Fertiliser, feed and cement plants still stack sacks by hand at the end of their bagging lines. It is heavy, dusty work, and few people stay in it. Line builders who refit these plants need a bag palletizing robot arm, with its gripper and stand, that takes filled woven sacks off a roller conveyor and lays them flat, turned as the pattern asks. They buy ten or more at a time. Plant fitters look after the machines, so parts should repeat and wear parts should come out with ordinary tools.

A stop, or a loss of power or air, must leave the arm where it is and the sack in its grip. The robot works inside a fence, and the control cabinet is supplied separately.

The maker is a machine builder with its own foundry. It has no solution-treatment furnace and no gear-flank grinder, so both jobs go outside.

| Need | Target or limit |
|---|---|
| Sacks | 25 to 50 kg, about 720 x 510 mm, 120 to 180 mm thick |
| Load on the tool face, gripper included | 140 kg |
| Reach, swing axis to wrist | 2,850 mm |
| Pace | 600 sacks an hour |
| Swing | full circle |
| Pallet | 1,200 x 1,000 mm, its middle 2.0 m from the swing axis; stack top 1,800 mm above the floor |
| Conveyor | 50 mm rollers at 75 mm pitch, sloping up to 5° toward or away from the robot |
| Arm's mass, without stand and gripper | 1,350 kg at most, for plant hoists |
| Floor plate | 1,000 x 1,000 mm at most |
| Tool face | ISO 9409-1-125-6-M10 |
| Supply | 400 V three-phase, air at 6 bar |
| Volume | 400 a year |
| Works cost, without cabinet | 40,000 euros |

# The design

**What a sack asks of the arm**

The sack weighs 50 kg and I allow 65 kg for the gripper, so 25 kg of the 140 stays free. Gripper and wrist reach 573 mm below the wrist centre. With 90 mm for release, the wrist works from about 0.8 m above the floor on the bottom layer to 2.3 m on the top one.

At 600 sacks an hour a cycle lasts 6 s. I set the swing at 140°/s. At full reach that throws a sack outward with 50 x 2.44² x 2.85 = 850 N, which sizes the gripper.

**Keeping the elbow's moment off the shoulder**

A plain serial arm puts everything on the shoulder drive. Payload and a 50 kg wrist alone ask 190 x 9.81 x 2.61 = 4,860 N m there, before any arm weight. One main motor through a 200:1 reducer gives 30 x 200 x 0.8 = 4,800.

So both drives sit on the turret. The right one turns the lower arm. The left one turns a 400 mm crank, and a 1,150 mm link carries its motion to the forearm's tail. The shoulder now carries only its own arm and the weight at the elbow: (310 x 1.15 + 180 x 0.48) x 9.81 = about 4,350 N m. The elbow drive needs about 3,800 and has 30 x 170 x 0.8 = 4,080.

The lower arm is 1,150 mm long; the forearm is 1,730 along and 180 across. With the arms opened to their limit of 130°, the wrist stands about 2,930 from the swing axis, and the controller stops it at 2,850. From the floor, the forearm would have to rise about 11° for the top layer, and the gripper's cylinders and their tubes leave it only about 8°. A 700 mm stand lifts the shoulder to 1,420, and the forearm then dips by 13° there.

**The price of a folding parallelogram**

Folded to 18°, the link has a lever of only 400 x sin 18° = 124 mm. The drive's 11,000 N m peak becomes 89 kN. Hung on its reducer alone, the crank would tilt it with 89 kN x 0.145 m = 12,900 N m, against a rating of 11,000. A journal on the lower arm therefore runs in a 100 x 150 x 50 spherical roller bearing in the crank, in the link's own plane, and the pull closes there. The bearing's static rating is 415 kN.

The crank holds its 40 mm pin from both sides. The tail pin is overhung, so it is 50 mm: 89 kN x 23 mm over 12,270 mm³ is 167 MPa at its shoulder. At 40 mm it would be over 300. Both pins are 42CrMo4, hardened and ground, in taper roller bearings.

**A wrist that stays plumb**

Levelling rods would save a motor, but they hold only one angle and the conveyor may slope by 5°. I use a servo pitch axis, allowed 10° either side of plumb.

Two wrist motors at the wrist would add 20 kg x 9.81 x 1.73 = 340 N m to the elbow drive, which has 280 to spare. They sit behind the elbow instead, and drive two concentric shafts through the forearm. Each shaft has a tube that floats on splines between ground ends, to take up length and heat.

| Axis | Ratio | Motor speed at top speed | Rated / peak torque |
|---|---|---|---|
| Swing, 140°/s | 136 | 3,170 rpm | 3,100 / 7,800 N m |
| Shoulder, 115°/s | 200 | 3,830 | 4,800 / 11,000 |
| Elbow, 135°/s | 170 | 3,830 | 4,080 / 11,000 |
| Pitch, 135°/s | 109 | 2,450 | 690 / 1,950 |
| Flange, 420°/s | 46 | 3,220 | 290 / 880 |

All motors may run to 4,000 rpm. At full reach and swing speed the load's outward throw asks 140 x 17.0 x 0.49 = 1,170 N m of the pitch axis, above its rating but within its peak. Top speed under load is short-time duty.

**Holding a woven sack**

Suction leaks through woven, dusty cloth, and side clamps rely on friction. Fingers can pass between the rollers: 12 mm rods in 25 mm gaps leave 6.5 each side. Two jaws of nine fingers close under the sack. Two padded plates press it down, closing from 187 to 112 mm above the fingers.

I estimate that the 850 N throw asks 194 N m of a jaw without friction. A 63 mm cylinder would hold 1,870 N x 0.105 m = 196, a margin of 1%, and lower air pressure would leave the sack to friction. So each jaw has an 80 mm cylinder on 20 mm pins. It holds 3,016 N x 0.105 m = 317 N m, and still 194 at 3.7 bar. Detented valves keep their state without 24 V, and check valves trap the air when the line is vented.

**Iron or aluminium**

At 400 a year, sand patterns pay and permanent metal moulds for pieces this size don't. Welded arms would need jigs and long labour for their curved, hollow shapes. Base, turret, lower arm, crank and both wrist housings are iron, which is cheap, stiff and needs no outside heat treatment. Forearm, elbow housing and link are A356, sent out for T6, because their weight loads the shoulder drives. The wrist housings load them too, but they are small and must hold gears and reducers stiffly, so they stay iron. Castings get 1.5° of draft and 4 mm on most machined faces.

The cost aim also sets repetition: three equal main motors, two equal wrist motors, one shoulder reducer frame and one motor plate for both sides. Encoder caps are moulded, since 2,000 a year carry two small tools. Boxes and most covers are laser-cut from sheet or plate, folded where needed. Gears are hobbed and hardened here, and their flanks are ground outside. Motors, reducers, bearings, mitre gears and air parts are bought.

**Cables through the middle**

Loops outside the turret would foul a full-circle swing. The harness enters a box behind the base and rises through a 90 mm tube in the hollow swing reducer. Short branches feed the main motors. The rest enters the lower arm's hub, runs up inside the arm and leaves below the elbow. Air and signal lines pass through the forearm to outlets near the wrist, then arch over to the gripper.

**Building and servicing it**

The stand is welded, then its seat is milled. Base, swing reducer and turret follow. Lower arm and crank are joined on the bench and hung between the cheeks, then the reducers and motor plates go in from outside. Forearm and wrist arrive as one unit. The elbow pin slides out by hand once the caps and its nut are off. Grease ports share one thread, M10 x 1.

**Check against the brief**

- Sacks: met for thickness, 112 to 187 mm, and for width, 560 mm between the finger bars. Grip at full speed is to be tested; without friction, each jaw holds 317 N m against 194.
- Load, 140 kg: met at rest, at 22 of the 30 N m of the shoulder and elbow motors. Lifting takes 28 at an assumed 80% efficiency, so their heat over a cycle must be worked out. At full reach and swing speed the pitch axis briefly works above its rating, at 1,170 of its 1,950 N m peak.
- Reach, 2,850 mm: met at shoulder height. At the top layer's height it falls to about 2,770.
- Pace: to be tested. A 120° swing takes about 1.5 s, estimated with 2,000 kg m² at full reach.
- Full circle: met, 180° each way. The gripper's hoses limit the flange to 180° each way too.
- Pallet and stack: met for the wrist's positions; the far corner is √(2.6² + 0.5²) = 2.65 m out. While the forearm dips by less than 25°, the controller must keep the valve box to its side.
- Conveyor: met for slope, 10° of pitch against 5°. The 6.5 mm beside each finger must still be set against sway and tolerances.
- Arm's mass: met, 1,200 of 1,350 kg.
- Floor plate: met, 820 x 860 mm of 1,000 x 1,000.
- Tool face: met, six M10 on 125 mm and an 80 mm recess.
- Supply: met; the motors are wound for 400 V and the cylinders sized at 6 bar.
- Stop and power loss: the shoulder brake holds 35 x 200 = 7,000 N m against 4,350, and the elbow's 5,950 against 3,800. The pitch brake's 8 x 109 = 870 holds the wrist at rest, but not against the 1,170 of a full-speed throw: it needs a stronger brake or a slower swing at full reach. Air holding is to be tested.
- Dust: seals at the bearings, gaskets on boxes and motor caps; to be tested. The elbow caps, the link's cap, the lower arm's cover and the connector box's blank covers have no gasket and are bedded on sealant, fresh each time they come off.
- Wear parts with ordinary tools: met for the elbow pin and the stop pads; missed for the tail pin, whose eye must be warmed to 100 °C. Its seat must be changed so that the pin comes out cold and still holds at 89 kN. The crank pin sits 0.01 mm tight and needs jacking threads in its flange.
- Volume, 400 a year: the processes suit it; the shop's capacity is to be checked.
- Cost: not costed. Repeated drives, iron castings and sand patterns serve it.

Some weak spots remain. At the elbow drive's peak, I estimate that a 30 mm flange on the forearm would see 148 MPa in its corner, against 165 at yield. That is too little for a casting that holds the load up, and washers and hoses leave the corner no room to grow. So the flange is 40 mm thick, with M10 x 65 screws. Of the 148, the forearm's own bending makes 11,000 N m over 365,000 mm³ = 30. The flange's share falls with the square of its thickness, to 118 x (30/40)² = 66. That leaves about 96 MPa, 1.7 against yield; this needs a strain test, and fatigue must be worked out here and at the tail pin's 1 mm fillet. The tool may sway by several millimetres as a swing starts or ends, and the 6 s cycle must leave it time to settle before the fingers enter the rollers. The swing has only seats for stop blocks, so past 180° only the controller saves its cables: it needs a trailing stop. The elbow's open end has no pad. The folded end's rubber pads soften a touch, but not a run-in at full power. Safe ends for the elbow are missed: it needs buffers at both that stop the loaded forearm from full speed; their size, and the blow on crank and lower arm, must be worked out.

The model below doesn't have the tail pin's new seat, the crank pin's jacking threads, the swing's stop and the elbow's buffers yet, and I hold its release for them and for the choice on the pitch brake.

design.py (build123d, millimetres) builds the pieces and their assembly, and ends with product, the parts list, where each made piece names the folder of its shop programs. Its other words: bodies: what moves as one, the first standing still; joins: how the copies of a body hold; joints: a tree, each at 0 in the pose drawn; loops: pins that close a linkage; couples: gears, screws, belts and cables; cables: drawn only; order: each copy with the way it comes from, and how far; show: about six seconds of the product at work; stands: false if it is held, hung or bolted down; mounted: what a wall, door or bench holds; yearly: how many are made in a year; spec: the ratings, loads, sizes and flows of such a product; drives: what moves each axis; tools: tool points with their payload. Part 1 of 5:

FILE: design.py
"""Five-axis bag palletizing robot, 140 kg at 2850 mm, on a welded stand, with a finger gripper."""

import math
from collections import namedtuple
from functools import cache

from build123d import *


# ---------------------------------------------------------------- axes and pose
STAND_H = 700  # the stand's foot
SHOULDER_X, SHOULDER_Z = 240, 720  # J2 from the foot of the base
ARM_L = 1150  # lower arm and rear link, pin to pin
CRANK_L = 400  # crank and forearm tail, pin to pin
FORE_L, FORE_RISE = 1730, 180  # wrist centre from the elbow, along and across the forearm
FLANGE_DROP = 205  # tool flange under the wrist centre
LINK_Z = -45  # the rear link's plane, left of the forearm
BASE_YAW, ARM_LEAN, FORE_DIP, HAND_YAW = 60, 17, 30, 60

# ---------------------------------------------------------------- shop sizes
DRAFT = 1.5
SLOPE = math.tan(math.radians(DRAFT))
STOCK = 4  # on cast faces that are machined
LEAD_IN = 0.8  # chamfer of seats, spigots and shaft ends
SLIP, SPIGOT_PLAY = 0.04, 0.12  # clearance of a gear seat and of a large spigot: off the shaft or, if that is bought, on the bore
DOWEL_PLAY, DOWEL_FLOAT = 0.03, 1  # a dowel's room across its slot, and to each end of it
SNUG, GRIP = 0.01, 0.03  # interference of a bearing's ring and of a pressed seat
PITCH = {3: 0.5, 4: 0.7, 5: 0.8, 6: 1, 8: 1.25, 10: 1.5, 12: 1.75, 16: 2, 20: 2.5, 22: 1.5}
CLEAR = {3: 3.4, 4: 4.5, 5: 5.5, 6: 6.6, 8: 9, 10: 11, 12: 13.5, 16: 17.5, 20: 22}
HEAD = {3: 5.5, 4: 7, 5: 8.5, 6: 10, 8: 13, 10: 16, 12: 18, 16: 24, 20: 30}  # ISO 4762
SOCKET = {3: 2.5, 4: 3, 5: 4, 6: 5, 8: 6, 10: 8, 12: 10, 16: 14, 20: 17}
BASED = (Align.CENTER, Align.CENTER, Align.MIN)

# The six sides of a piece. Each plane's z points out of the metal, toward the tool.
PZ, NZ = Plane.XY, Plane((0, 0, 0), (1, 0, 0), (0, 0, -1))  # u, v = x, y and x, -y
PY, NY = Plane((0, 0, 0), (1, 0, 0), (0, 1, 0)), Plane.XZ  # u, v = x, -z and x, z
PX, NX = Plane.YZ, Plane((0, 0, 0), (0, 1, 0), (-1, 0, 0))  # u, v = y, z and y, -z

# Machined features. top, floor and mouth are heights along the side's z; a mouth gets a lead-in chamfer.
Facing = namedtuple("Facing", "name side at d top floor")
Seat = namedtuple("Seat", "name side points d top floor mouth", defaults=[None])
Pocket = namedtuple("Pocket", "name side corners top floor")
BackFace = namedtuple("BackFace", "name side at d rim top floor lead_in", defaults=[False])
Drilled = namedtuple("Drilled", "name side points d top depth reamed", defaults=[False])
Tapped = namedtuple("Tapped", "name side points d top depth pitch", defaults=[None])
Groove = namedtuple("Groove", "name side at d bore top floor")
Slot = namedtuple("Slot", "name side corners top floor")
MIDDLE = [(0, 0)]
PORT_D, PORT_PITCH = 10, 1  # grease ports, for DIN 71412 nipples and DIN 908 plugs
SIGNAL_D, SIGNAL_PITCH = 16, 1.5  # mounting thread of the gripper lead's sockets: M12, A-coded, IEC 61076-2-101


def polar(radius, angle, about=(0, 0)):
    return about[0] + radius * math.cos(math.radians(angle)), about[1] + radius * math.sin(math.radians(angle))


def ring_of(d, count, start=0, about=(0, 0)):
    return [polar(d / 2, start + k * 360 / count, about) for k in range(count)]


def flipped(points):
    """The same points seen from the opposite side."""
    return [(u, -v, *rest) for u, v, *rest in points]


def both_sides(half):
    return half + flipped(half[::-1])


def oblong(u0, u1, v0, v1, radius):
    return [(u0, v0, radius), (u1, v0, radius), (u1, v1, radius), (u0, v1, radius)]


def regular(across, sides, radius, turn=0, about=(0, 0)):
    return [(*p, radius) for p in ring_of(across / math.cos(math.pi / sides), sides, turn + 180 / sides, about)]


def outline(corners, inset=0.0, z=0.0):
    """A closed wire of lines and arcs through corners (x, y, radius), moved inward by inset."""
    spots = [Vector(c[0], c[1], z) for c in corners]
    sense = math.copysign(1, sum(a.cross(b).Z for a, b in zip(spots, spots[1:] + spots[:1])))
    bends = []
    for k, spot in enumerate(spots):
        into, out = (spot - spots[k - 1]).normalized(), (spots[(k + 1) % len(spots)] - spot).normalized()
        turn = math.atan2(into.cross(out).Z, into.dot(out))
        spot = spot + Vector(0, 0, sense).cross(into + out).normalized() * (inset / math.cos(turn / 2))
        radius = corners[k][2] - inset * math.copysign(1, turn * sense) if corners[k][2:] and corners[k][2] else 0
        run = radius * math.tan(abs(turn) / 2)
        crown = spot + (out - into).normalized() * radius * (1 / math.cos(turn / 2) - 1) if radius else None
        bends.append((spot - into * run, crown, spot + out * run))
    edges = []
    for (start, crown, end), following in zip(bends, bends[1:] + bends[:1]):
        if crown is not None:
            edges.append(Edge.make_three_point_arc(start, crown, end))
        if (following[0] - end).length > 1e-6:
            edges.append(Edge.make_line(end, following[0]))
    return Wire(edges)


def prism(corners, z0, z1):
    return Solid.extrude(Face(outline(corners, z=z0)), (0, 0, z1 - z0))


def turned(profile):
    """A solid of revolution about z through corners (radius, z, rounding)."""
    return Solid.revolve(Plane.XZ * Face(outline(profile)), 360, Axis.Z)


def rod(d, z0, z1, at=(0, 0)):
    return Solid.make_cylinder(d / 2, z1 - z0, Plane((*at, z0)))


def slab(corners, z0, z1, parting, edge=0):
    """A cast plate: the outline lies at the parting, both halves have draft, and the rims are rounded by edge."""
    levels = sorted({z0, parting, z1})
    solid = Solid.make_loft([outline(corners, abs(z - parting) * SLOPE, z) for z in levels], ruled=True)
    rims = [e for z in (z0, z1) if z != parting for e in solid.edges() if abs(e.center().Z - z) < 1e-4]
    return solid.fillet(edge, rims) if edge else solid


def puck(d, z0, z1, parting, edge=0, at=(0, 0)):
    """A round cast boss, d across at the parting."""
    rim = [(d / 2 - abs(z - parting) * SLOPE, z, edge * (z != parting)) for z in sorted({z0, parting, z1})]
    return Pos(*at) * turned([(0, z0), *rim, (0, z1)])


def roofed(solid, z0, z1, side):
    """Gives draft to the ends of a solid that stands across the parting. side: the plane of the parting."""
    return solid & side * slab(oblong(-400, 400, z0, z1, 0), -200, 200, 0)


def cross_disc(d, z0, z1, edge, side):
    return roofed(turned([(0, z0 - 0.2), (d / 2, z0 - 0.2, edge), (d / 2, z1 + 0.2, edge), (0, z1 + 0.2)]), z0, z1, side)


def beam(rows, parting, count=24):
    """A flowing body along x through rows (x, y0, y1, z0, z1, edge radius), with draft from the parting or, if that is None, from its middle."""
    rates = [[(v - u) / (b[0] - a[0]) for u, v in zip(a, b)] for a, b in zip(rows, rows[1:])]
    slopes = [rates[0], *([2 * p * q / (p + q) if p * q > 0 else 0 for p, q in zip(a, b)] for a, b in zip(rates, rates[1:])), rates[-1]]
    sections = []
    for i in range(count):
        x = rows[0][0] + (rows[-1][0] - rows[0][0]) * i / (count - 1)
        k = max(j for j in range(len(rows) - 1) if rows[j][0] <= x)
        h = rows[k + 1][0] - rows[k][0]
        t = (x - rows[k][0]) / h
        x, y0, y1, z0, z1, edge = [(1 + 2 * t) * (1 - t) ** 2 * a + t * (1 - t) ** 2 * h * p + t * t * (3 - 2 * t) * b + t * t * (t - 1) * h * q
                                   for a, b, p, q in zip(rows[k], rows[k + 1], slopes[k], slopes[k + 1])]
        widest = (z0 + z1) / 2 if parting is None else parting
        low, high = (widest - z0) * SLOPE, (z1 - widest) * SLOPE
        corners = [(y0 + low, z0, edge), (y1 - low, z0, edge), (y1, widest), (y1 - high, z1, edge), (y0 + high, z1, edge), (y0, widest)]
        sections.append(Plane.YZ * outline(corners, z=x))
    return Solid.make_loft(sections)


def tap_drill(d, pitch=None):
    return round(d - (pitch or PITCH[d]) + 0.001, 1) if d != 12 else 10.2


def tap_runout(d, pitch=None):
    """How far the drilled hole goes on under a thread."""
    return 3 * (pitch or PITCH[d])


def port(name, side, points, top, depth):
    return Tapped(name, side, points, PORT_D, top, depth, PORT_PITCH)


def dowel_slot(side, at, d, top, depth):
    """A slot that points at the piece's axis. Its dowel clocks the piece, and leaves the centring to a spigot or to the other dowel."""
    r, angle = (d + DOWEL_PLAY) / 2, math.degrees(math.atan2(at[1], at[0]))
    corners = [(*polar(v, angle + 90, polar(u, angle, at)), r) for u, v, _ in oblong(-r - DOWEL_FLOAT, r + DOWEL_FLOAT, -r, r, r)]
    return Slot("dowel slot", side, corners, top, top - depth)


def zero_mark(side, at, top):
    """A drilled dot. An axis stands at zero when the dots on its two links are in line."""
    return Drilled("zero mark", side, [at], 3, top + 1, 2.5)


def cutters(cut):
    """The solids that one machined feature takes away."""
    if isinstance(cut, (Pocket, Slot)):
        return [cut.side * prism(cut.corners, cut.floor, cut.top)]
    if isinstance(cut, (Facing, Groove)):
        return [cut.side * rod(cut.d, cut.floor, cut.top, cut.at)]
    r = cut.d / 2
    if isinstance(cut, BackFace):
        edge = [(r - LEAD_IN, cut.top), (r, cut.top - LEAD_IN)] if cut.lead_in else [(r, cut.top)]
        return [cut.side * (Pos(*cut.at) * turned([(r, cut.floor), (cut.rim / 2 + 10, cut.floor), (cut.rim / 2 + 10, cut.top), *edge]))]
    if isinstance(cut, Seat):
        mouth = [(r, cut.top)] if cut.mouth is None else [(r, cut.mouth - LEAD_IN), (r + LEAD_IN, cut.mouth)]
        profile = [(0, cut.floor), (r, cut.floor), *mouth, (0, mouth[-1][1])]
    else:
        floor = cut.top - cut.depth
        profile = [(r, floor), (r, cut.top), (0, cut.top)]
        if isinstance(cut, Tapped):
            r = tap_drill(cut.d, cut.pitch) / 2
            profile = [(r, floor - tap_runout(cut.d, cut.pitch)), (r, floor), *profile]
        profile = [(0, profile[0][1] - r * math.tan(math.radians(20))), *profile]
    tool = turned(profile)
    return [cut.side * (Pos(*p) * tool) for p in cut.points]


def machine(cuts):
    """Cuts the features into the part that is being built, in their order."""
    for cut in cuts:
        add(cutters(cut), mode=Mode.SUBTRACT, clean=False)


# ---------------------------------------------------------------- bought drives, catalogue sizes
# square: flange; stator, brake, encoder, band, cap: where each ends behind the flange
Motor = namedtuple("Motor", "square flange pilot bolts screw shaft shaft_l rotor stator brake encoder band cap cap_af cap_bolts plug")
MAIN_MOTOR = Motor(174, 18, 114.3, 200, 12, 35, 79, 100, 168, 215, 275, 230, 290, 172, 150, 40)
WRIST_MOTOR = Motor(130, 12, 110, 145, 8, 19, 62, 70, 112, 150, 184, 186, 196, 116, 84, 28)
# Heights from the carrier's mounting face toward the far end
Reducer = namedtuple("Reducer", "carrier length body body_z flange flange_z case_bolts case_screw carrier_bolts carrier_screw")
SWING_RV = Reducer(320, 118, 400, (18, 123), 440, (78, 108), ring_of(410, 18, 261.5)[:15], 12, ring_of(250, 12, 15), 16)
SHOULDER_RV = Reducer(250, 137.5, 284, (12, 112), 325, (42, 72), ring_of(304, 16, 11.25), 12,
                      [polar(108, side + a) for side in (0, 90, 180, 270) for a in (-18, -6, 6, 18)], 12)
PITCH_RV = Reducer(160, 82, 190, (14, 78), 222, (52, 67), ring_of(206, 12, 15), 8, ring_of(116, 8), 10)
FLANGE_RV = Reducer(114, 55, 130, (8, 56), 160, (24, 38), ring_of(146, 12, 15), 6, ring_of(98, 12, 15), 8)
SWING_PILOT = 370

# ---------------------------------------------------------------- base: z up from its foot, x to its front
BASE_TOP, BASE_FOOT, BASE_BACK, BASE_SEAT, BASE_PARTING = 190, 32, 310, 182, 12
BASE_PLAN = both_sides([(-BASE_BACK - 5.8, -266, 18), (-270, -266, 18), (-270, -186, 22), (-152, -186, 30), (-126, -282, 24),
                        (126, -282, 24), (160, -176, 30), (292, -132, 24)])
BASE_ROOM = both_sides([(-288, -162, 20), (-134, -162, 40), (-108, -258, 20), (108, -258, 20), (142, -158, 40), (268, -114, 20)])
BASE_BOLTS = both_sides([(-238, -243), (-184, -243), (200, -248), (256, -208)])
BASE_DOWELS, BASE_DOWEL_D = [(-211, -211), (228, 228)], 20  # one locates the robot on its stand and the other clocks it
TUBE_D, TUBE_BORE, TUBE_FLANGE, TUBE_FLANGE_T, TUBE_BOLTS = 100, 90, 150, 8, ring_of(128, 4, 45)
BOX_Z = 93
BOX_BOLTS = [(y, BOX_Z + z) for y in (-246, 246) for z in (-48, 48)]
FORK_HOLES = [(x, 70) for x in (-75, 75)]  # for the transport pockets, which are taken off
EARTH_AT = (-211, 208)
# J1 turns fully round. Where a cell needs less, stop blocks bolt on the base and a lug under the turret, in steps of 15 degrees.
SWING_STOP_R, SWING_STOP_STEP = 245, 15
BASE_STOP_BOLTS = [polar(SWING_STOP_R, a + side * SWING_STOP_STEP / 2) for a in (0, 90, 180, 270) for side in (-1, 1)]
GAUGE_D, SWING_GAUGE_R = 8, 286  # a gauge pin through the turret's foot into the base sets J1 at 90 degrees
DRAIN_D, DRAIN_PITCH, DRAIN_R, DRAIN_Y, DRAIN_Z = 16, 1.5, 136, 275, 165  # lets the grease out under the swing reducer
BASE_CUTS = [
    Facing("foot", NZ, (0, 0), 860, STOCK + 1, 0),
    Drilled("locating hole", NZ, flipped(BASE_DOWELS[:1]), BASE_DOWEL_D, 0, BASE_FOOT + 5, True),
    dowel_slot(NZ, flipped(BASE_DOWELS)[1], BASE_DOWEL_D, 0, BASE_FOOT + 4),
    Facing("top", PZ, (0, 0), 400, BASE_TOP + STOCK + 1, BASE_TOP),
    Seat("reducer seat", PZ, MIDDLE, SWING_RV.carrier + SPIGOT_PLAY, BASE_TOP, BASE_SEAT, BASE_TOP),
    Seat("cable tube seat", PZ, MIDDLE, TUBE_FLANGE, BASE_SEAT, BASE_SEAT - TUBE_FLANGE_T, BASE_SEAT),
    Seat("foot bolt faces", PZ, BASE_BOLTS, 42, BASE_FOOT + 8, BASE_FOOT),
    Drilled("foot bolts", PZ, BASE_BOLTS, CLEAR[20], BASE_FOOT, BASE_FOOT + 1),
    Seat("earth face", PZ, [EARTH_AT], 20, BASE_FOOT + 8, BASE_FOOT),
    Tapped("earth screw", PZ, [EARTH_AT], 8, BASE_FOOT, 16),
    Tapped("reducer screws", PZ, SWING_RV.carrier_bolts, 16, BASE_SEAT, 34),
    Tapped("cable tube screws", PZ, TUBE_BOLTS, 6, BASE_SEAT - TUBE_FLANGE_T, 12),
    Seat("stop seats", PZ, BASE_STOP_BOLTS, 24, 181, 178),
    Tapped("stop screws", PZ, BASE_STOP_BOLTS, 12, 178, 17),
    Drilled("gauge hole", PZ, [(-SWING_GAUGE_R, 0)], GAUGE_D, 181, 13, True),
    Drilled("drain way", PZ, [(0, DRAIN_R)], 8, BASE_SEAT, BASE_SEAT - DRAIN_Z),
    Seat("drain face", PY, [(0, -DRAIN_Z)], 24, DRAIN_Y + 6, DRAIN_Y),
    Drilled("drain", PY, [(0, -DRAIN_Z)], 14, DRAIN_Y, DRAIN_Y - DRAIN_R + 5),
    Tapped("drain plug", PY, [(0, -DRAIN_Z)], DRAIN_D, DRAIN_Y, 15, DRAIN_PITCH),
    Pocket("connector box face", NX, oblong(-270, 270, -188, 8, 0), BASE_BACK + 8, BASE_BACK),
    Tapped("connector box screws", NX, flipped(BOX_BOLTS), 6, BASE_BACK, 15),
    Tapped("fork pocket screws, right", NY, FORK_HOLES, 12, 283, 32),
    Tapped("fork pocket screws, left", PY, flipped(FORK_HOLES), 12, 283, 32),
]


@cache
def base_skin():
    with BuildPart() as skin:
        add(slab(BASE_PLAN, -STOCK, 180, BASE_PARTING, 10))
        add(slab(oblong(-300, 300, -288, 288, 36), -STOCK, BASE_FOOT + 3, BASE_PARTING, 4))
        add(puck(384, 160, BASE_TOP + STOCK, 160, 4))
    return skin.part


@cache
def base_room():
    with BuildPart() as room:
        add(slab(BASE_ROOM, -50, 152, BASE_PARTING, 12))
        add(slab(oblong(-380, -250, -110, 190, 24), -STOCK - 20, 140, BASE_PARTING, 12) - prism(oblong(-322, -284, -200, 200, 0), -60, 42))
        add(puck(TUBE_BORE + 6, 140, 235, 140))
    return room.part


def make_base():
    with BuildPart() as base:
        add(base_skin())
        add(base_room(), mode=Mode.SUBTRACT)
        machine(BASE_CUTS)
    return base.part


# ---------------------------------------------------------------- turret: z up from the foot of the base
TURRET_Z, TURRET_FOOT, TURRET_FLOOR, TURRET_DECK = BASE_SEAT + SWING_RV.flange_z[1], 600, 322, 455
CHEEK_IN, CHEEK_OUT, CHEEK_D, CHEEK_BORE, WALL_IN = 212, 270, 434, 340, 234
# The cheeks thicken ahead of the swing reducer's screws, and a web under the hubs ties them to each other and to the floor
CHEEK_PLAN = [(48, WALL_IN + 4), (88, CHEEK_IN, 30), (530, CHEEK_IN), (530, WALL_IN + 4)]
WEB_X, WEB_TOP, WEB_DRAIN_Z = (250, 280), 522, 366
SHOULDER = (SHOULDER_X, SHOULDER_Z)
PLATE_PCD = 380
PLATE_BOLTS = ring_of(PLATE_PCD, 16)
SWING_MODULE, SWING_PINION, SWING_WHEEL, SWING_MOTOR_ANGLE = 3, 25, 97, 221.5
SWING_MOTOR_AT = polar(SWING_MODULE * (SWING_PINION + SWING_WHEEL) / 2, SWING_MOTOR_ANGLE)
SWING_MOTOR_BOLTS = ring_of(MAIN_MOTOR.bolts, 4, SWING_MOTOR_ANGLE + 45, SWING_MOTOR_AT)
SWING_MOTOR_PAD = [(*polar(v, SWING_MOTOR_ANGLE + 90, polar(u, SWING_MOTOR_ANGLE, SWING_MOTOR_AT)), r) for u, v, r in oblong(-96, 116, -96, 96, 26)]
SLEEVE_D, SLEEVE_BEARING_Z = 120, 416
# z, front, radius of the front corners
TURRET_BOWL = [(315, 280, 258), (390, 358, 196), (470, 406, 112), (560, 434, 66), (680, 460, 46), (820, 484, 40)]
TURRET_WELL = [(TURRET_FLOOR + 3, 256, 206), (390, 330, 170), (450, 372, 110), (520, 398, 70)]
TURRET_SIDE = [(-330, 300), (-330, 497), (-104, 470, 70), (46, 800), (446, 740), (446, 300)]
TURRET_GAP = [(-350, 496, 20), (-130, 470, 200), (520, 452, 20), (520, 985, 20), (-20, 985, 20), (-200, 560, 40), (-350, 560, 20)]
LEAD_HOLE, CLAMP_PAD, DRAIN_WINDOW = (122, 492), [(70, 400), (120, 400)], oblong(-170, -102, 366, 408, 12)
WINDOW_BOSS = oblong(-190, -82, 314, 430, 16)
SWING_GREASE = [polar(125, 20), polar(125, 110)]
CLAMP_POST_AT = (-45, -62)
TURRET_STOP_BOLTS = [polar(SWING_STOP_R, 180 + k * SWING_STOP_STEP) for k in range(-3, 4)]
GAUGE_ANGLE = 7.5
CRANK_GAUGE = polar(PLATE_PCD / 2, 180 - GAUGE_ANGLE)  # a gauge pin through the left cheek into the crank sets the forearm level
# The lower arm meets a buffer two degrees past each end of J2's range: with its front, and with the lug on its back
BUFFER_D, BUFFER_H, BUFFER_LEAN, BUFFER_POST_AT, BUFFER_POST_H = 80, 40, 20, (42, -135), 135
FRONT_BUFFER = Plane(Pos(343, -90, 462) * Rot(0, BUFFER_LEAN, 0))
SLEEVE_BOSS_Z = SLEEVE_BEARING_Z + 4  # the reducer's pilot centres the turret before the bearing slides into its seat
TURRET_CUTS = [
    Facing("foot", NZ, (0, 0), 640, -TURRET_Z + STOCK + 1, -TURRET_Z),
    Seat("reducer pilot", NZ, MIDDLE, SWING_PILOT + SPIGOT_PLAY, -TURRET_Z, -TURRET_Z - 16, -TURRET_Z),
    Seat("bearing boss", NZ, MIDDLE, 170, -SLEEVE_BEARING_Z + 8, -SLEEVE_BOSS_Z),
    Seat("centre gear bearing", NZ, MIDDLE, 150, -SLEEVE_BOSS_Z, -SLEEVE_BEARING_Z - 16, -SLEEVE_BOSS_Z),
    Seat("bearing relief", NZ, MIDDLE, 140, -SLEEVE_BEARING_Z - 16, -SLEEVE_BEARING_Z - 19),
    Pocket("motor pad", PZ, SWING_MOTOR_PAD, 515, TURRET_DECK),
    Seat("deck", PZ, MIDDLE, 190, TURRET_DECK + STOCK + 1, TURRET_DECK),
    Seat("motor pilot", PZ, [SWING_MOTOR_AT], MAIN_MOTOR.pilot, TURRET_DECK, TURRET_DECK - 12, TURRET_DECK),
    Seat("tube seal", PZ, MIDDLE, 120, TURRET_DECK, TURRET_DECK - 12, TURRET_DECK),
    Seat("tube clearance", PZ, MIDDLE, TUBE_D + 6, TURRET_DECK - 12, SLEEVE_BEARING_Z + 18),
    Tapped("motor screws", PZ, SWING_MOTOR_BOLTS, 12, TURRET_DECK, 22),
    Seat("reducer screw faces", PZ, SWING_RV.case_bolts, 24, TURRET_FLOOR + 12, TURRET_FLOOR),
    Drilled("reducer screws", NZ, flipped(SWING_RV.case_bolts), CLEAR[12], -TURRET_Z, 40),
    Tapped("clamp post", PZ, [CLAMP_POST_AT], 8, TURRET_DECK, 12),
    Seat("buffer post seat", PZ, [BUFFER_POST_AT], 70, TURRET_DECK + STOCK + 1, TURRET_DECK),
    Tapped("buffer post", PZ, [BUFFER_POST_AT], 16, TURRET_DECK, 25),
    Tapped("front buffer", FRONT_BUFFER, MIDDLE, 12, 0, 21),
    Tapped("stop lug screws", NZ, TURRET_STOP_BOLTS, 12, -TURRET_Z, 20),
    Drilled("gauge hole", NZ, [(0, -SWING_GAUGE_R)], GAUGE_D, -TURRET_Z, 48, True),
    Seat("grease port faces", PZ, SWING_GREASE, 22, 440, 432),
    port("grease ports", PZ, SWING_GREASE, 432, 22),
    *[cut for side, seen in ((NY, list), (PY, flipped)) for cut in (
        Facing("cheek", side, seen([SHOULDER])[0], CHEEK_D + 6, CHEEK_OUT + STOCK + 1, CHEEK_OUT),
        Seat("cheek bore", side, seen([SHOULDER]), CHEEK_BORE, CHEEK_OUT, CHEEK_OUT - 16, CHEEK_OUT),
        Seat("reducer way", side, seen([SHOULDER]), CHEEK_BORE - 6, CHEEK_OUT - 16, CHEEK_IN - 2),
        Tapped("motor plate screws", side, seen([(SHOULDER_X + u, SHOULDER_Z + v) for u, v in PLATE_BOLTS]), 12, CHEEK_OUT, 26),
        Tapped("clamp pad", side, seen(CLAMP_PAD), 8, CHEEK_OUT + 4, 16))],
    Drilled("crank gauge hole", PY, [(SHOULDER_X + CRANK_GAUGE[0], -SHOULDER_Z - CRANK_GAUGE[1])], GAUGE_D, CHEEK_OUT, CHEEK_OUT - CHEEK_IN + 2, True),
]


def plan_loft(rows, back, half, back_radius):
    return Solid.make_loft([outline([(back, -half, back_radius), (front - 3, -half, r), (front + 4, 0), (front - 3, half, r), (back, half, back_radius)], z=z) for z, front, r in rows])


@cache
def turret_skin():
    with BuildPart() as skin:
        add(plan_loft(TURRET_BOWL, -284, CHEEK_OUT - 4, 260))
        add(NY * slab(TURRET_SIDE, -280, 280, 0), mode=Mode.INTERSECT)
        add(NY * puck(CHEEK_D + 4, -CHEEK_OUT - STOCK, CHEEK_OUT + STOCK, 0, 10, SHOULDER))
        add(turned([(0, TURRET_Z - STOCK), (TURRET_FOOT / 2, TURRET_Z - STOCK), (TURRET_FOOT / 2, 331, 10), (240, 346), (0, 346)]))
        add(NY * slab(oblong(50, 140, 382, 418, 16), -CHEEK_OUT - 3, -240, -240, 3))
        add(NY * slab(oblong(50, 140, 382, 418, 16), 240, CHEEK_OUT + 3, 240, 3))
        add(NY * slab(oblong(140, 190, 890, 948, 6), CHEEK_IN, 258, CHEEK_IN, 3))  # zero mark of J2
        add(NY * slab(WINDOW_BOSS, -CHEEK_OUT + 10, CHEEK_OUT - 10, 0) & rod(TURRET_FOOT - 14, TURRET_Z, TURRET_DECK))
    return skin.part


@cache
def turret_room():
    with BuildPart() as room:
        add(plan_loft(TURRET_WELL, -264, WALL_IN - 1, 224))
        add(turned([(0, 300), (188, 300), (180, 435, 24), (90, 435, 8), (88, TURRET_DECK + STOCK, 4), (0, TURRET_DECK + STOCK)]), mode=Mode.SUBTRACT)
        add(prism(regular(184, 4, 26, SWING_MOTOR_ANGLE, SWING_MOTOR_AT), 421, TURRET_DECK + STOCK - 1), mode=Mode.SUBTRACT)
        add([puck(138, 300, 440, 300, 0, SWING_MOTOR_AT), puck(64, 420, TURRET_DECK + STOCK - 1, 420, 0, BUFFER_POST_AT)], mode=Mode.SUBTRACT)
        add(NY * slab(TURRET_GAP, -WALL_IN, WALL_IN, 0))
        add([prism(side(CHEEK_PLAN), TURRET_Z, 1000) for side in (list, flipped)], mode=Mode.SUBTRACT)
        add(PX * (prism(oblong(-WALL_IN, WALL_IN, TURRET_Z, WEB_TOP, 0), *WEB_X) - rod(60, *WEB_X, (0, WEB_DRAIN_Z))), mode=Mode.SUBTRACT)
        add(FRONT_BUFFER * turned([(0, -30), (BUFFER_D / 2 + 2, -30, 10), (BUFFER_D / 2 + 2, 0), (0, 0)]), mode=Mode.SUBTRACT)
        add(FRONT_BUFFER * (NY * prism([(-38, -20), (40, -20), (40, -120), (14, -120)], -12, 12)), mode=Mode.SUBTRACT)
        add(FRONT_BUFFER * rod(BUFFER_D + 6, 0, BUFFER_H))
        add([NY * puck(CHEEK_BORE, -320, 320, 0, 0, SHOULDER), NY * rod(46, -320, 320, LEAD_HOLE)])
        add([NY * prism(DRAIN_WINDOW, side * 194, side * 304) for side in (-1, 1)])
        # gear room
        add(turned([(0, 236), (176, 242), (176, 302), (166, 302), (162, 413, 6), (67, 413), (66, 431, 4), (48, 431), (48, 500), (0, 500)]))
        add(Pos(*SWING_MOTOR_AT) * turned([(0, 330), (48, 330, 10), (52, 440), (52, 500), (0, 500)]))
    return room.part


def make_turret():
    with BuildPart() as turret:
        add(turret_skin())
        add(turret_room(), mode=Mode.SUBTRACT)
        machine(TURRET_CUTS)
    return turret.part


# ---------------------------------------------------------------- motor plate: z outward from the cheek
PLATE_D, PLATE_RIM, PLATE_FACE, PLATE_SPIGOT, PLATE_SEAT = 412, 17, 24, 12, 8
PLATE_GREASE = ring_of(226, 2, 119.5)
RIM_FACES = [[(*polar(r, turn + a), 11) for r, a in ((176, start), (214, start), (214, (start + end) / 2), (214, end), (176, end), (176, (start + end) / 2))]
             for start, end in ((-5, 27.5), (96, 140)) for turn in (0, 180)]
PLATE_CUTS = [
    Facing("spigot face", NZ, (0, 0), 370, PLATE_SPIGOT + STOCK, PLATE_SPIGOT),
    BackFace("spigot", NZ, (0, 0), CHEEK_BORE - 0.1, PLATE_D, PLATE_SPIGOT + 1, 0),
    Seat("carrier seat", NZ, MIDDLE, SHOULDER_RV.carrier + SPIGOT_PLAY, PLATE_SPIGOT, PLATE_SEAT, PLATE_SPIGOT),
    Seat("motor face", PZ, MIDDLE, 246, 36, PLATE_FACE),
    Seat("motor pilot", PZ, MIDDLE, MAIN_MOTOR.pilot, PLATE_FACE, -PLATE_SEAT - 1, PLATE_FACE),
    *[Pocket("rim face", PZ, corners, 22, PLATE_RIM) for corners in RIM_FACES],
    Seat("rim screw faces", PZ, PLATE_BOLTS, 24, 26, PLATE_RIM),
    Drilled("rim screws", PZ, PLATE_BOLTS, CLEAR[12], PLATE_RIM, PLATE_RIM + 1),
    Drilled("carrier screws", PZ, SHOULDER_RV.carrier_bolts, CLEAR[12], PLATE_FACE, PLATE_FACE + PLATE_SEAT + 0.5),
    Drilled("gauge holes", PZ, ring_of(PLATE_PCD, 2, GAUGE_ANGLE), GAUGE_D + 1, PLATE_RIM, PLATE_RIM + 1),
    Tapped("jacking screws", PZ, ring_of(PLATE_PCD, 2, 2 * GAUGE_ANGLE) + ring_of(PLATE_PCD, 2, 102), 8, PLATE_RIM, PLATE_RIM + 3),
    port("grease ports", PZ, PLATE_GREASE, PLATE_FACE, 14),
    Drilled("grease ways", PZ, PLATE_GREASE, 6, PLATE_FACE - 16, 17),
    Tapped("motor screws", PZ, ring_of(MAIN_MOTOR.bolts, 4, 45), 12, PLATE_FACE, 21),
]


@cache
def motor_plate_skin():
    return turned([(0, -PLATE_SPIGOT - 3), (CHEEK_BORE / 2 + 3, -PLATE_SPIGOT - 3, 2), (CHEEK_BORE / 2 + 4, -3, 3), (PLATE_D / 2 - 0.3, -3, 2),
                   (PLATE_D / 2, 6), (PLATE_D / 2 - 0.5, 20, 5), (137, 21, 5), (134, 32, 4), (119, 32), (116, 27, 3), (0, 27)])


@cache
def motor_plate_room():
    return turned([(0, -50), (52, -50), (54, 6), (52, 60), (0, 60)])


def make_motor_plate():
    with BuildPart() as plate:
        add(motor_plate_skin())
        add(motor_plate_room(), mode=Mode.SUBTRACT)
        machine(PLATE_CUTS)
    return plate.part


# ---------------------------------------------------------------- lower arm: x along it, y to its back, z to the robot's right
CARRIER_Z = CHEEK_OUT - PLATE_SEAT
HUB_Z, HUB_D, HUB_FLOOR = CARRIER_Z - SHOULDER_RV.flange_z[1], 346, 121
ARM_PARTING, FORK_IN, FORK_OUT, ARM_WALL = 70, 97, 155, 13
ARM_ROWS = [(20, -166, 150, 30, 184, 16), (140, -188, 138, 28, 184, 18), (210, -198, 104, 25, 183, 20), (300, -208, 53, 20, 177, 22),
            (385, -214, 26, 4, 168, 22), (500, -219, 10, -28, 152, 22), (640, -214, 9, -58, 132, 22), (800, -192, 22, -94, 124, 22),
            (880, -174, 35, -120, 130, 22), (970, -151, 54, -143, 143, 20), (1060, -124, 74, -150, 150, 16), (ARM_L + 10, -88, 86, -150, 150, 14)]
ARM_ROOM = [(100, -168, 126, 43, 170, 14), (200, -183, 92, 38, 170, 14), (300, -195, 38, 33, 164, 14), *[(x, y0 + ARM_WALL, y1 - ARM_WALL, z0 + ARM_WALL, z1 - ARM_WALL, 12)
                                                                         for x, y0, y1, z0, z1, _ in ARM_ROWS[4:7]],
            (800, -178, 8, -78, 108, 14), (880, -158, 18, -84, 93, 14), (1000, -120, 36, -70, 88, 14)]
FORK_GAP = [(900, -FORK_IN, 92), (1300, -FORK_IN), (1300, FORK_IN), (900, FORK_IN, 92)]
ARM_WINDOW = oblong(262, 420, -20, 190, 44)
ARM_BOSSES = [(969, 12), (969, -89)]
ELBOW_PIN_D, ELBOW_CUP_Z, CAP_D, CAP_BOLTS = 70, 111, 172, ring_of(164, 4, 45)
ELBOW = (ARM_L, 0)
FOLD_STOP, PAD_X, PAD_Y, PAD_T = 17, -268, 84, 20  # the crank's two pads meet their lug this many degrees from the lower arm
FOLD_LUG = [(30, 32, -1.2, 62), (-108, 29, 1.4, 24)]  # z, half its width, its face and its back from the pads
FOLD_LUG_AT = Rot(0, 0, 180 + FOLD_STOP) * Pos(PAD_X, PAD_Y + PAD_T)
STOP_LUG = [(60, 146, 10), (190, 90, 10), (178, 194, 12), (152, 206, 12)]
ARM_COVER_AT, ARM_COVER_Y, ARM_COVER_BOLTS = (610, -56), 16, both_sides([(-116, 34), (116, 34)])  # over the hand hole for the harness
ELBOW_GREASE, ELBOW_GREASE_Y = [(ARM_L, z) for z in (-144, 144)], 90
# The arm's journal runs in a 24020 spherical roller bearing in the crank, in the rear link's plane. The link's pull closes through it,
# and both cheeks hold the arm upright. The link's peak of 89 kN leaves 2400 N m of tilt on the J2 reducer, 1600 on J3's, 32 MPa in the cheeks
# and 67 in the journal. The inner ring is free along the journal
HUB_BEARING, HUB_BOSS_D, HUB_POST_D, HUB_LEFT, HUB_ROOM = (100, 150, 50), 212, 132, 22, (44, 104)
JOURNAL_END, JOURNAL_ROOT = LINK_Z - HUB_BEARING[2] / 2, LINK_Z + HUB_BEARING[2] / 2 + 1
HARNESS_R, HARNESS_IN = 101, 160  # the harness enters the hub's left wall at this angle and runs round the post
FORK_HOLE = oblong(850, 900, -20, 100, 20)


def hub_cuts(side):
    """The face by which lower arm and crank sit on their reducer's case."""
    return [Facing("hub face", side, (0, 0), HUB_D + 20, HUB_Z + STOCK + 1, HUB_Z),
            Seat("reducer seat", side, MIDDLE, SHOULDER_RV.body + SPIGOT_PLAY, HUB_Z, HUB_Z - 42, HUB_Z),
            Tapped("reducer screws", side, SHOULDER_RV.case_bolts, 12, HUB_Z, 25)]


ARM_CUTS = [
    *hub_cuts(PZ),
    Facing("journal end", NZ, (0, 0), HUB_POST_D, -JOURNAL_END + STOCK + 1, -JOURNAL_END),
    BackFace("journal", NZ, (0, 0), HUB_BEARING[0] - SLIP, HUB_POST_D, -JOURNAL_END, -JOURNAL_ROOT, True),
    Tapped("equipment bosses", PZ, ARM_BOSSES, 12, 153, 20),
    *[cut for side in (PZ, NZ) for cut in (
        Facing("fork face", side, ELBOW, 200, FORK_OUT + STOCK + 1, FORK_OUT),
        Seat("bearing seat", side, [ELBOW], 125 - GRIP, FORK_OUT, ELBOW_CUP_Z, FORK_OUT),
        Seat("seal seat", side, [ELBOW], 110, ELBOW_CUP_Z, FORK_IN - 2, ELBOW_CUP_Z),
        Tapped("cap screws", side, [(ARM_L + u, v) for u, v in CAP_BOLTS], 6, FORK_OUT, 13))],
    Pocket("cover face", PY, oblong(ARM_COVER_AT[0] - 132, ARM_COVER_AT[0] + 132, ARM_COVER_AT[1] - 54, ARM_COVER_AT[1] + 54, 11), ARM_COVER_Y + 6, ARM_COVER_Y),
    Tapped("cover screws", PY, [(ARM_COVER_AT[0] + u, ARM_COVER_AT[1] + v) for u, v in ARM_COVER_BOLTS], 6, ARM_COVER_Y, 22),
    Seat("grease port faces", PY, ELBOW_GREASE, 18, 99, ELBOW_GREASE_Y),
    port("grease ports", PY, ELBOW_GREASE, ELBOW_GREASE_Y, 9),
    Drilled("grease ways", PY, ELBOW_GREASE, 5, ELBOW_GREASE_Y, 30),
]


@cache
def lower_arm_skin():
    journal, post = HUB_BEARING[0] / 2 + STOCK, HUB_POST_D / 2
    with BuildPart() as skin:
        add(beam(ARM_ROWS, ARM_PARTING, 30))
        add(puck(HUB_D + 6, HUB_LEFT, HUB_Z + STOCK, ARM_PARTING, 8))
        add(turned([(0, JOURNAL_END - STOCK), (journal - 1, JOURNAL_END - STOCK, 3), (journal + 0.5, JOURNAL_ROOT - STOCK), (post - 4, JOURNAL_ROOT - STOCK, 3),
                    (post, HUB_LEFT - 1, 8), (post + 24, HUB_LEFT + 1), (0, HUB_LEFT + 1)]))
        add(puck(196, -FORK_OUT - STOCK, FORK_OUT + STOCK, ARM_PARTING, 6, ELBOW))
        add(slab(STOP_LUG, 60, 176, ARM_PARTING, 6))
        add(FOLD_LUG_AT * Solid.make_loft([outline(oblong(-half, half, face, back, 8), z=z) for z, half, face, back in FOLD_LUG], ruled=True))
        add(slab(oblong(ARM_COVER_AT[0] - 128, ARM_COVER_AT[0] + 128, 0, ARM_COVER_Y + STOCK, 5), -ARM_COVER_AT[1] - 48, -ARM_COVER_AT[1] + 48, ARM_PARTING, 3))
        add(slab(oblong(208, 234, -2, 48, 6), 160, CHEEK_IN - 6, 160, 3))  # zero mark
        add([puck(42, 110, 152, 110, 4, at) for at in ARM_BOSSES])
        add(puck(SHOULDER_RV.body - 8, HUB_FLOOR, 200, 200, 10), mode=Mode.SUBTRACT)
    return skin.part


@cache
def lower_arm_room():
    with BuildPart() as room:
        add(NY * prism(FORK_GAP, -300, 300))
        add(slab(oblong(880, 1290, -225, 145, 30), -110, 110, ARM_PARTING), mode=Mode.INTERSECT)
        add(beam(ARM_ROOM, ARM_PARTING, 20))
        add(rod(HUB_D - 8, 0, 200), mode=Mode.SUBTRACT)
        add(turned(oblong(HUB_POST_D / 2, 2 * HARNESS_R - HUB_POST_D / 2, *HUB_ROOM, 12)))
        add(Rot(0, 0, HARNESS_IN) * slab(oblong(HARNESS_R - 23, HARNESS_R + 37, -46, 46, 24), -10, ARM_PARTING + 10, ARM_PARTING))
        add(slab(oblong(40, 210, -HARNESS_R - 24, -HARNESS_R + 40, 20), HUB_ROOM[0] + 4, HUB_ROOM[1] - 4, ARM_PARTING, 14))  # the harness's way out of the hub
        add([puck(56, JOURNAL_END - 60, ARM_PARTING + 24, ARM_PARTING, 8), NY * rod(24, -HARNESS_R, HARNESS_R, (0, ARM_PARTING))])
        add(slab(FORK_HOLE, 58, 88, ARM_PARTING, 10))
        add(slab(ARM_WINDOW, 34, 134, ARM_PARTING, 30))
        add(slab(oblong(ARM_COVER_AT[0] - 70, ARM_COVER_AT[0] + 70, -50, 80, 26), -ARM_COVER_AT[1] - 28, -ARM_COVER_AT[1] + 32, ARM_PARTING, 16))
        add(puck(100, -FORK_OUT - 44, FORK_OUT + 44, ARM_PARTING, 0, ELBOW))
    return room.part


def make_lower_arm():
    with BuildPart() as arm:
        add(lower_arm_skin())
        add(lower_arm_room(), mode=Mode.SUBTRACT)
        machine(ARM_CUTS)
    return arm.part


# ---------------------------------------------------------------- crank and rear link
EYE_W, EYE_D, LINK_PIN_D, PIN_LAND_D, FORK_PLAY = 66, 112, 40, 50, 2
# The tail pin is overhung, and so a size larger than the crank pin: 167 MPa at its shoulder and 111 on its seat at the drive's peak
TAIL_EYE_D, TAIL_PIN_D, TAIL_LAND_D, TAIL_SEAT_D, TAIL_BOLTS, LINK_CAP_Z = 120, 50, 62, 72, ring_of(96, 6, 30), 37
CRANK_PARTING, CRANK_NEAR, CRANK_FAR = -95, 14, -110
PIN_AT, PIN_BOLTS = (-CRANK_L, 0), ring_of(80, 4, 45)
CRANK_ROWS = [(-CRANK_L - 5, -51, 51, -109, 13, 9), (-300, -58, 62, -110, 13, 9), (-220, -84, 84, -128, 8, 10),
              (-130, -122, 122, -165, -14, 12), (-20, -146, 146, -170, -50, 12), (90, -110, 110, -170, -76, 12)]
CRANK_POCKET = [(-262, 8, 8), (-10, 12, 20), (-10, 122, 24), (-130, 98, 100)]
FLANK_AT, FLANK_SLANT, FLANK_RECESS = (-160, 109), 23, [(-62, 26, 6), (56, 38, 6), (48, 84, 6)]  # in the crank's upper flank
CRANK_FLANK = Pos(*FLANK_AT) * Rot(0, 0, FLANK_SLANT)
PAD_Z = (-2, -91)
CRANK_CUTS = [
    *hub_cuts(NZ),
    Facing("pin face, left", NZ, PIN_AT, EYE_D + 6, -CRANK_FAR + STOCK + 1, -CRANK_FAR),
    Seat("pin bore", NZ, [PIN_AT], PIN_LAND_D, -CRANK_FAR, -LINK_Z, -CRANK_FAR),
    Tapped("pin screws", NZ, [(u - CRANK_L, v) for u, v in PIN_BOLTS], 8, -CRANK_FAR, 18),
    Seat("gauge face", NZ, flipped([CRANK_GAUGE]), 16, 152, 136),
    Drilled("gauge hole", NZ, flipped([CRANK_GAUGE]), GAUGE_D, 136, 12, True),
    Facing("pin face, right", PZ, PIN_AT, EYE_D + 6, CRANK_NEAR + STOCK + 1, CRANK_NEAR),
    Seat("pin bore", PZ, [PIN_AT], LINK_PIN_D, CRANK_NEAR, LINK_Z, CRANK_NEAR),
    Facing("bearing boss", PZ, (0, 0), HUB_BOSS_D + 6, JOURNAL_ROOT + STOCK + 1, JOURNAL_ROOT),
    Seat("bearing seat", PZ, MIDDLE, HUB_BEARING[1] - GRIP, JOURNAL_ROOT, JOURNAL_END, JOURNAL_ROOT),
    Pocket("fork", PY, oblong(-480, -300, -LINK_Z - EYE_W / 2 - FORK_PLAY, -LINK_Z + EYE_W / 2 + FORK_PLAY, 12), 70, -1),
    Pocket("fork", NY, oblong(-480, -300, LINK_Z - EYE_W / 2 - FORK_PLAY, LINK_Z + EYE_W / 2 + FORK_PLAY, 12), 70, 0),
    Pocket("stop pad seats", PY, oblong(PAD_X - 36, PAD_X + 32, -30, 125, 11), PAD_Y + 8, PAD_Y),
    Pocket("gap between the pads", PY, oblong(PAD_X - 44, PAD_X + 44, -PAD_Z[0] + 17, -PAD_Z[1] - 17, 11), PAD_Y + 8, PAD_Y - 14),
    Tapped("stop pad screws", PY, [(PAD_X + dx, -z) for z in PAD_Z for dx in (-15, 15)], 5, PAD_Y, 11),
]


@cache
def crank_skin():
    with BuildPart() as skin:
        add(beam(CRANK_ROWS, CRANK_PARTING, 18))
        add(puck(HUB_D + 4, -HUB_Z - STOCK, -84, CRANK_PARTING, 8))
        add(puck(EYE_D + 2, CRANK_FAR - 3, CRANK_NEAR + 3, CRANK_PARTING, 8, PIN_AT))
        add(slab(oblong(PAD_X - 29, PAD_X + 29, 40, PAD_Y + 6, 9), -108, 15, CRANK_PARTING, 3))
        add([slab(side(CRANK_POCKET), -90, 20, 20, 4) for side in (list, flipped)], mode=Mode.SUBTRACT)
        add(CRANK_FLANK * (PY * slab(FLANK_RECESS, -8, 12, 12, 3)), mode=Mode.SUBTRACT)
        add(puck(SHOULDER_RV.body - 8, -200, -112, -200, 16), mode=Mode.SUBTRACT)
        add(puck(HUB_BOSS_D, CRANK_PARTING, JOURNAL_ROOT + STOCK, CRANK_PARTING, 5))
        add([puck(HUB_BEARING[1] - 6, JOURNAL_END + STOCK, 0, 0), puck(HUB_BEARING[1] - 12, JOURNAL_END - 10, 0, 0, 6)], mode=Mode.SUBTRACT)
    return skin.part


@cache
def crank_room():
    return prism(oblong(-480, -304, -80, 100, 10), LINK_Z - EYE_W / 2 + 1, LINK_Z + EYE_W / 2 - 1)


def make_crank():
    with BuildPart() as crank:
        add(crank_skin())
        add(crank_room(), mode=Mode.SUBTRACT)
        machine(CRANK_CUTS)
    return crank.part


LINK_HALF = [(196, 24, 200), (16, -46, 12), (-24, 42, 12), (172, 154, 260)]
LINK_PLAN = LINK_HALF + [(ARM_L - x, y, r) for x, y, r in LINK_HALF[::-1]]
LINK_RECESS, LINK_CAP_BOLTS = oblong(236, ARM_L - 236, 42, 136, 30), ring_of(100, 4, 45)
LINK_EYES = [((0, 0), EYE_D, EYE_W / 2, 68), (ELBOW, TAIL_EYE_D, LINK_CAP_Z, 80)]  # place, outside, right face, bearing seat
LINK_GREASE = [(NX, EYE_D / 2), (PX, ARM_L + TAIL_EYE_D / 2)]  # between the bearings of each eye
LINK_CUTS = [
    *[Facing("eye", side, at, d + 8, face + STOCK, face) for at, d, right, _ in LINK_EYES for side, face in ((PZ, right), (NZ, EYE_W / 2))],
    *[Seat("shoulder", PZ, [at], seat - 8, right, -4) for at, _, right, seat in LINK_EYES],
    *[Seat("bearing seat", side, [at], seat - GRIP, face, 3, face) for at, _, right, seat in LINK_EYES for side, face in ((PZ, right), (NZ, EYE_W / 2))],
    Tapped("cap screws", PZ, [(ARM_L + u, v) for u, v in LINK_CAP_BOLTS], 5, LINK_CAP_Z, 12),
    *[cut for side, top in LINK_GREASE for cut in (port("grease port", side, MIDDLE, top, 9), Drilled("grease way", side, MIDDLE, 4, top, 28))],
]


@cache
def rear_link_skin():
    with BuildPart() as skin:
        add(slab(LINK_PLAN, -29, 29, 0, 9))
        add([puck(d, -EYE_W / 2 - 3, right + 3, 0, 5, at) for at, d, right, _ in LINK_EYES])
        add([slab(LINK_RECESS, 14, 32, 32, 8), slab(LINK_RECESS, -32, -14, -32, 8)], mode=Mode.SUBTRACT)
    return skin.part


@cache
def rear_link_room():
    return Compound([puck(seat - 14, -70, 70, 0, 0, at) for at, _, _, seat in LINK_EYES])


def make_rear_link():
    with BuildPart() as link:
        add(rear_link_skin())
        add(rear_link_room().solids(), mode=Mode.SUBTRACT)
        machine(LINK_CUTS)
    return link.part

# ---------------------------------------------------------------- elbow housing: x along the forearm, y up from the elbow pin
MOTOR_X, FORE_X, BOSS_Z, FORE_FLANGE, FORE_PILOT = -170, 45, 92, 224, 156
TAIL_IN, TAIL_OUT = LINK_Z - EYE_W / 2 - FORK_PLAY, -170
ELBOW_BUSH_D, ELBOW_BUSH_Z = 80, 58
SPUR_MODULE, MOTOR_TEETH, SHAFT_TEETH, MOTOR_SLANT = 2, 33, 45, 30
FORE_AXIS = (FORE_RISE, 0)
# y, z of the flange motor (low, right) and of the pitch motor (high, left)
WRIST_MOTORS = [polar(SPUR_MODULE * (MOTOR_TEETH + SHAFT_TEETH) / 2, a + MOTOR_SLANT, FORE_AXIS) for a in (90, 270)]
HOSE_R, HOSE_TUBE_D = 64, 22
HOSE_AT = polar(HOSE_R, MOTOR_SLANT, FORE_AXIS)
FORE_BOLTS = ring_of(204, 12, 15)  # on hardened washers, drawn to 34 kN: 155 MPa on the casting
# A dowel in each of the forearm's flanges keeps J4 parallel to the elbow
DOWEL_D, DOWEL_IN, DOWEL_OUT, FORE_DOWEL, WRIST_DOWEL = 8, 12, 8, (94, 0), (-69, 0)
CASE_ROWS = [(MOTOR_X - 12, 70, 290, -138, 138, 22), (-150, 72, 288, -136, 136, 26), (-100, 80, 282, -120, 120, 44),
             (-40, 82, 278, -100, 100, 70), (30, 82, 278, -97, 97, 90)]
CASE_ROOM = [(-158, 90, 270, -116, 116, 12), (-100, 93, 267, -108, 108, 36), (-40, 96, 264, -86, 86, 62), (20, 102, 258, -78, 78, 73)]
# Folded, the link pulls 30 kN at rest and 89 kN at the drive's peak, beside the tail
TAIL_ROWS = [(-CRANK_L - 5, -54, 54, -162, -84, 8), (-300, -57, 60, -148, -83, 9), (-240, -53, 61, -132, -65, 22), (-170, -53, 62, -106, -40, 14), (-90, -52, 62, -76, -40, 8)]
# The haunch leads the tail's upper edge into the floor and side of the gear case, under the pitch motor
HAUNCH_ROWS = [(-340, 0, 50, -144, -94, 12), (-290, 0, 66, -139, -85, 14), (-240, 5, 79, -129, -68, 18), (-195, 28, 98, -122, -47, 22), (-165, 46, 134, -133, -2, 24),
               (-135, 62, 138, -124, 8, 24), (-100, 86, 146, -96, 8, 24)]
KNUCKLE = [(-166, 112, 14), (-176, -54, 30), (30, -60, 40), (36, 140, 14)]
GUARD_Z, GUARD_BOLTS = 136, [(-150, 50), (-150, 82)]
CASE_GREASE, CASE_BOSSES, CASE_BOSS_Z = (-31, 189), [(-132, 205), (-122, 160)], 136
HOUSING_CUTS = [
    Facing("forearm face", PX, FORE_AXIS, FORE_FLANGE + 8, FORE_X + 9, FORE_X),
    Seat("bearing plate seat", PX, [FORE_AXIS], FORE_PILOT, FORE_X, FORE_X - 10, FORE_X),
    Seat("mouth", PX, [FORE_AXIS], 151, FORE_X - 10, 10),
    Tapped("forearm screws", PX, [(FORE_RISE + u, v) for u, v in FORE_BOLTS], 10, FORE_X, 26),
    Drilled("dowel", PX, [(FORE_RISE + FORE_DOWEL[0], 0)], DOWEL_D, FORE_X, DOWEL_IN, True),
    Pocket("motor face", NX, [(68, -155, 11), (305, -155, 11), (305, 155, 11), (150, 155, 11), (150, 4, 30), (58, 4, 11)], -MOTOR_X + 8, -MOTOR_X),
    Seat("motor pilots", NX, flipped(WRIST_MOTORS), WRIST_MOTOR.pilot, -MOTOR_X, -MOTOR_X - 6, -MOTOR_X),
    Seat("pinion ways", NX, flipped(WRIST_MOTORS), 76, -MOTOR_X - 6, -MOTOR_X - 16),
    Tapped("motor screws", NX, [p for at in flipped(WRIST_MOTORS) for p in ring_of(WRIST_MOTOR.bolts, 4, 45, at)], 8, -MOTOR_X, 16),
    Drilled("hose tube", NX, flipped([HOSE_AT]), HOSE_TUBE_D, -MOTOR_X, 16, True),
    *[cut for side in (PZ, NZ) for cut in (
        Seat("boss face", side, MIDDLE, 150, BOSS_Z + STOCK + 1, BOSS_Z),
        Seat("bush seat", side, MIDDLE, ELBOW_BUSH_D - GRIP, BOSS_Z, 52, BOSS_Z))],
    Seat("tail, inside", PZ, [PIN_AT], TAIL_EYE_D + 10, TAIL_IN + STOCK + 1, TAIL_IN),
    Facing("tail, outside", NZ, PIN_AT, TAIL_EYE_D + 6, -TAIL_OUT + STOCK + 1, -TAIL_OUT),
    Seat("tail pin bore", NZ, [PIN_AT], TAIL_SEAT_D, -TAIL_OUT, -TAIL_IN - 5, -TAIL_OUT),
    Tapped("tail pin screws", NZ, [(u - CRANK_L, v) for u, v in TAIL_BOLTS], 10, -TAIL_OUT, 27),
    Pocket("guard seat", PZ, oblong(-200, -122, 15, 112, 11), GUARD_Z + 8, GUARD_Z),
    Tapped("guard screws", PZ, GUARD_BOLTS, 10, GUARD_Z, 22),
    Seat("equipment boss faces", PZ, CASE_BOSSES, 24, CASE_BOSS_Z + 4, CASE_BOSS_Z),
    Tapped("equipment bosses", PZ, CASE_BOSSES, 8, CASE_BOSS_Z, 14),
    *[cut for side, seen in ((PZ, list), (NZ, flipped)) for cut in (
        Seat("grease port face", side, seen([CASE_GREASE]), 22, 107, 104),
        port("grease port", side, seen([CASE_GREASE]), 104, 26))],
]


@cache
def elbow_housing_skin():
    with BuildPart() as skin:
        add(beam(CASE_ROWS, 0, 12))
        add(slab(oblong(MOTOR_X - 7, 60, 40, 320, 0), -150, 150, 0), mode=Mode.INTERSECT)
        add(PX * (Pos(*FORE_AXIS) * turned([(0, 2), (FORE_FLANGE / 2, 8, 8), (FORE_FLANGE / 2, FORE_X + 3, 2), (0, FORE_X + 7)])))
        add(slab(KNUCKLE, -82, 82, 0, 10))
        add(puck(146, -BOSS_Z - STOCK, BOSS_Z + STOCK, 0, 5))
        add(beam(TAIL_ROWS, None, 12))
        add(beam(HAUNCH_ROWS, None, 17))
        add(puck(TAIL_EYE_D, TAIL_OUT - 3, TAIL_IN + 3, -110, 6, PIN_AT))
        add([puck(32, 90, CASE_BOSS_Z + 2, 90, 3, at) for at in CASE_BOSSES])
        add(slab(oblong(-172, -128, 28, 104, 14), 0, GUARD_Z + STOCK, 0, 4))
        add(puck(36, -106, 106, 0, 3, CASE_GREASE))
    return skin.part


@cache
def elbow_housing_room():
    with BuildPart() as room:
        add(beam(CASE_ROOM, 0, 10))
        add(PX * (Pos(*FORE_AXIS) * turned([(0, 0), (71, 0), (71, 120), (0, 124)])))
        add(slab(oblong(-230, -80, -100, 56, 20), -43, 66, 0, 10))
        add(slab(oblong(-146, 12, 67, 130, 16), -64, 64, 0, 10))
        add(turned([(0, -130), (34, -130), (36, -58), (54, -52, 8), (55, 0), (54, 52, 8), (36, 58), (34, 130), (0, 130)]))
        add(puck(TAIL_SEAT_D - 4, TAIL_OUT - 40, 0, 0, 0, PIN_AT))
    return room.part


def make_elbow_housing():
    with BuildPart() as housing:
        add(elbow_housing_skin())
        add(elbow_housing_room(), mode=Mode.SUBTRACT)
        machine(HOUSING_CUTS)
    return housing.part


GUARD_T, HARNESS_AT = 15, (-250, 34)
GUARD_PLAN = [(-132, 100, 12), (-168, 100, 8), (-176, 58, 16), (-328, 76, 30), (-370, 162, 8), (-402, 150, 8), (-326, -56, 20), (-290, -56, 20), (-132, 34, 12)]
GUARD_CUTS = [
    Pocket("recess", PZ, [(-196, 44, 7), (-348, 60, 7), (-313, -38, 12), (-294, -38, 12), (-196, 18, 7)], GUARD_T, 8),
    Drilled("screws", PZ, GUARD_BOLTS, CLEAR[10], GUARD_T, GUARD_T + 1),
    Tapped("harness clamp", PZ, [HARNESS_AT], 8, 8, 11),
]


def make_cable_guard():
    with BuildPart() as guard:
        extrude(Face(outline(GUARD_PLAN)), GUARD_T, dir=(0, 0, 1))
        machine(GUARD_CUTS)
    return guard.part


# ---------------------------------------------------------------- forearm: x from the elbow, along its own axis
WRIST_X, WRIST_FLANGE, WRIST_PILOT, FORE_FLANGE_T = 1530, 160, 108, 40
WRIST_BOLTS = [polar(69, side + a) for side in (0, 180) for a in (-36, -12, 12, 36)]
PLATE_PLAY = 0.3  # in front of the bearing plate, so that the flange closes on the housing
SHAFT_GUARD_SEAT = 87.5  # the forearm's mouth centres the shaft guard before the wrist goes on
# The wall flares into the elbow flange.
FORE_SKIN = [(0, FORE_X + 20), (96, FORE_X + 20), (83, FORE_X + 110, 400), (82, 620, 2000), (69, 1180, 2000), (63, WRIST_X - 10), (0, WRIST_X - 10)]
FORE_ROOM = [(0, FORE_X - 135), (73, FORE_X - 90), (73, FORE_X + 30), (72, 620), (59, 1180), (53, WRIST_X - 44), (40, WRIST_X - 16), (40, WRIST_X + 80), (0, WRIST_X + 110)]
HUMP_TOP, HUMP_SLANT, HUMP_START = 120, 21, (1215, 94)
HUMP = [(1095, 20, 12), (1095, 52, 14), (1286, HUMP_TOP + 4, 40), (1476, HUMP_TOP + 4, 16), (1490, 20, 12)]
HATCH = Plane((*HUMP_START, 0), (*polar(1, HUMP_SLANT), 0), (*polar(1, HUMP_SLANT + 90), 0))
HATCH_BOLTS = [(u, v) for u in (-52, 52) for v in (-26, 26)]
FORE_RIB = [(1270, -12, 12, -50, 50, 8), (1340, -24, 24, -70, 70, 9), (1430, -26, 26, -74, 74, 9), (WRIST_X - 12, -26, 26, -74, 74, 9)]
FORE_LUGS = [(370, 66, 64), (522, 66, 64), (1113, 56, 56)]  # x, z to each side, height
OUTLETS, FORE_VENT = [(1370, 0), (1432, 0)], (1473, 0)  # the plug opens the dry tube for the leak test
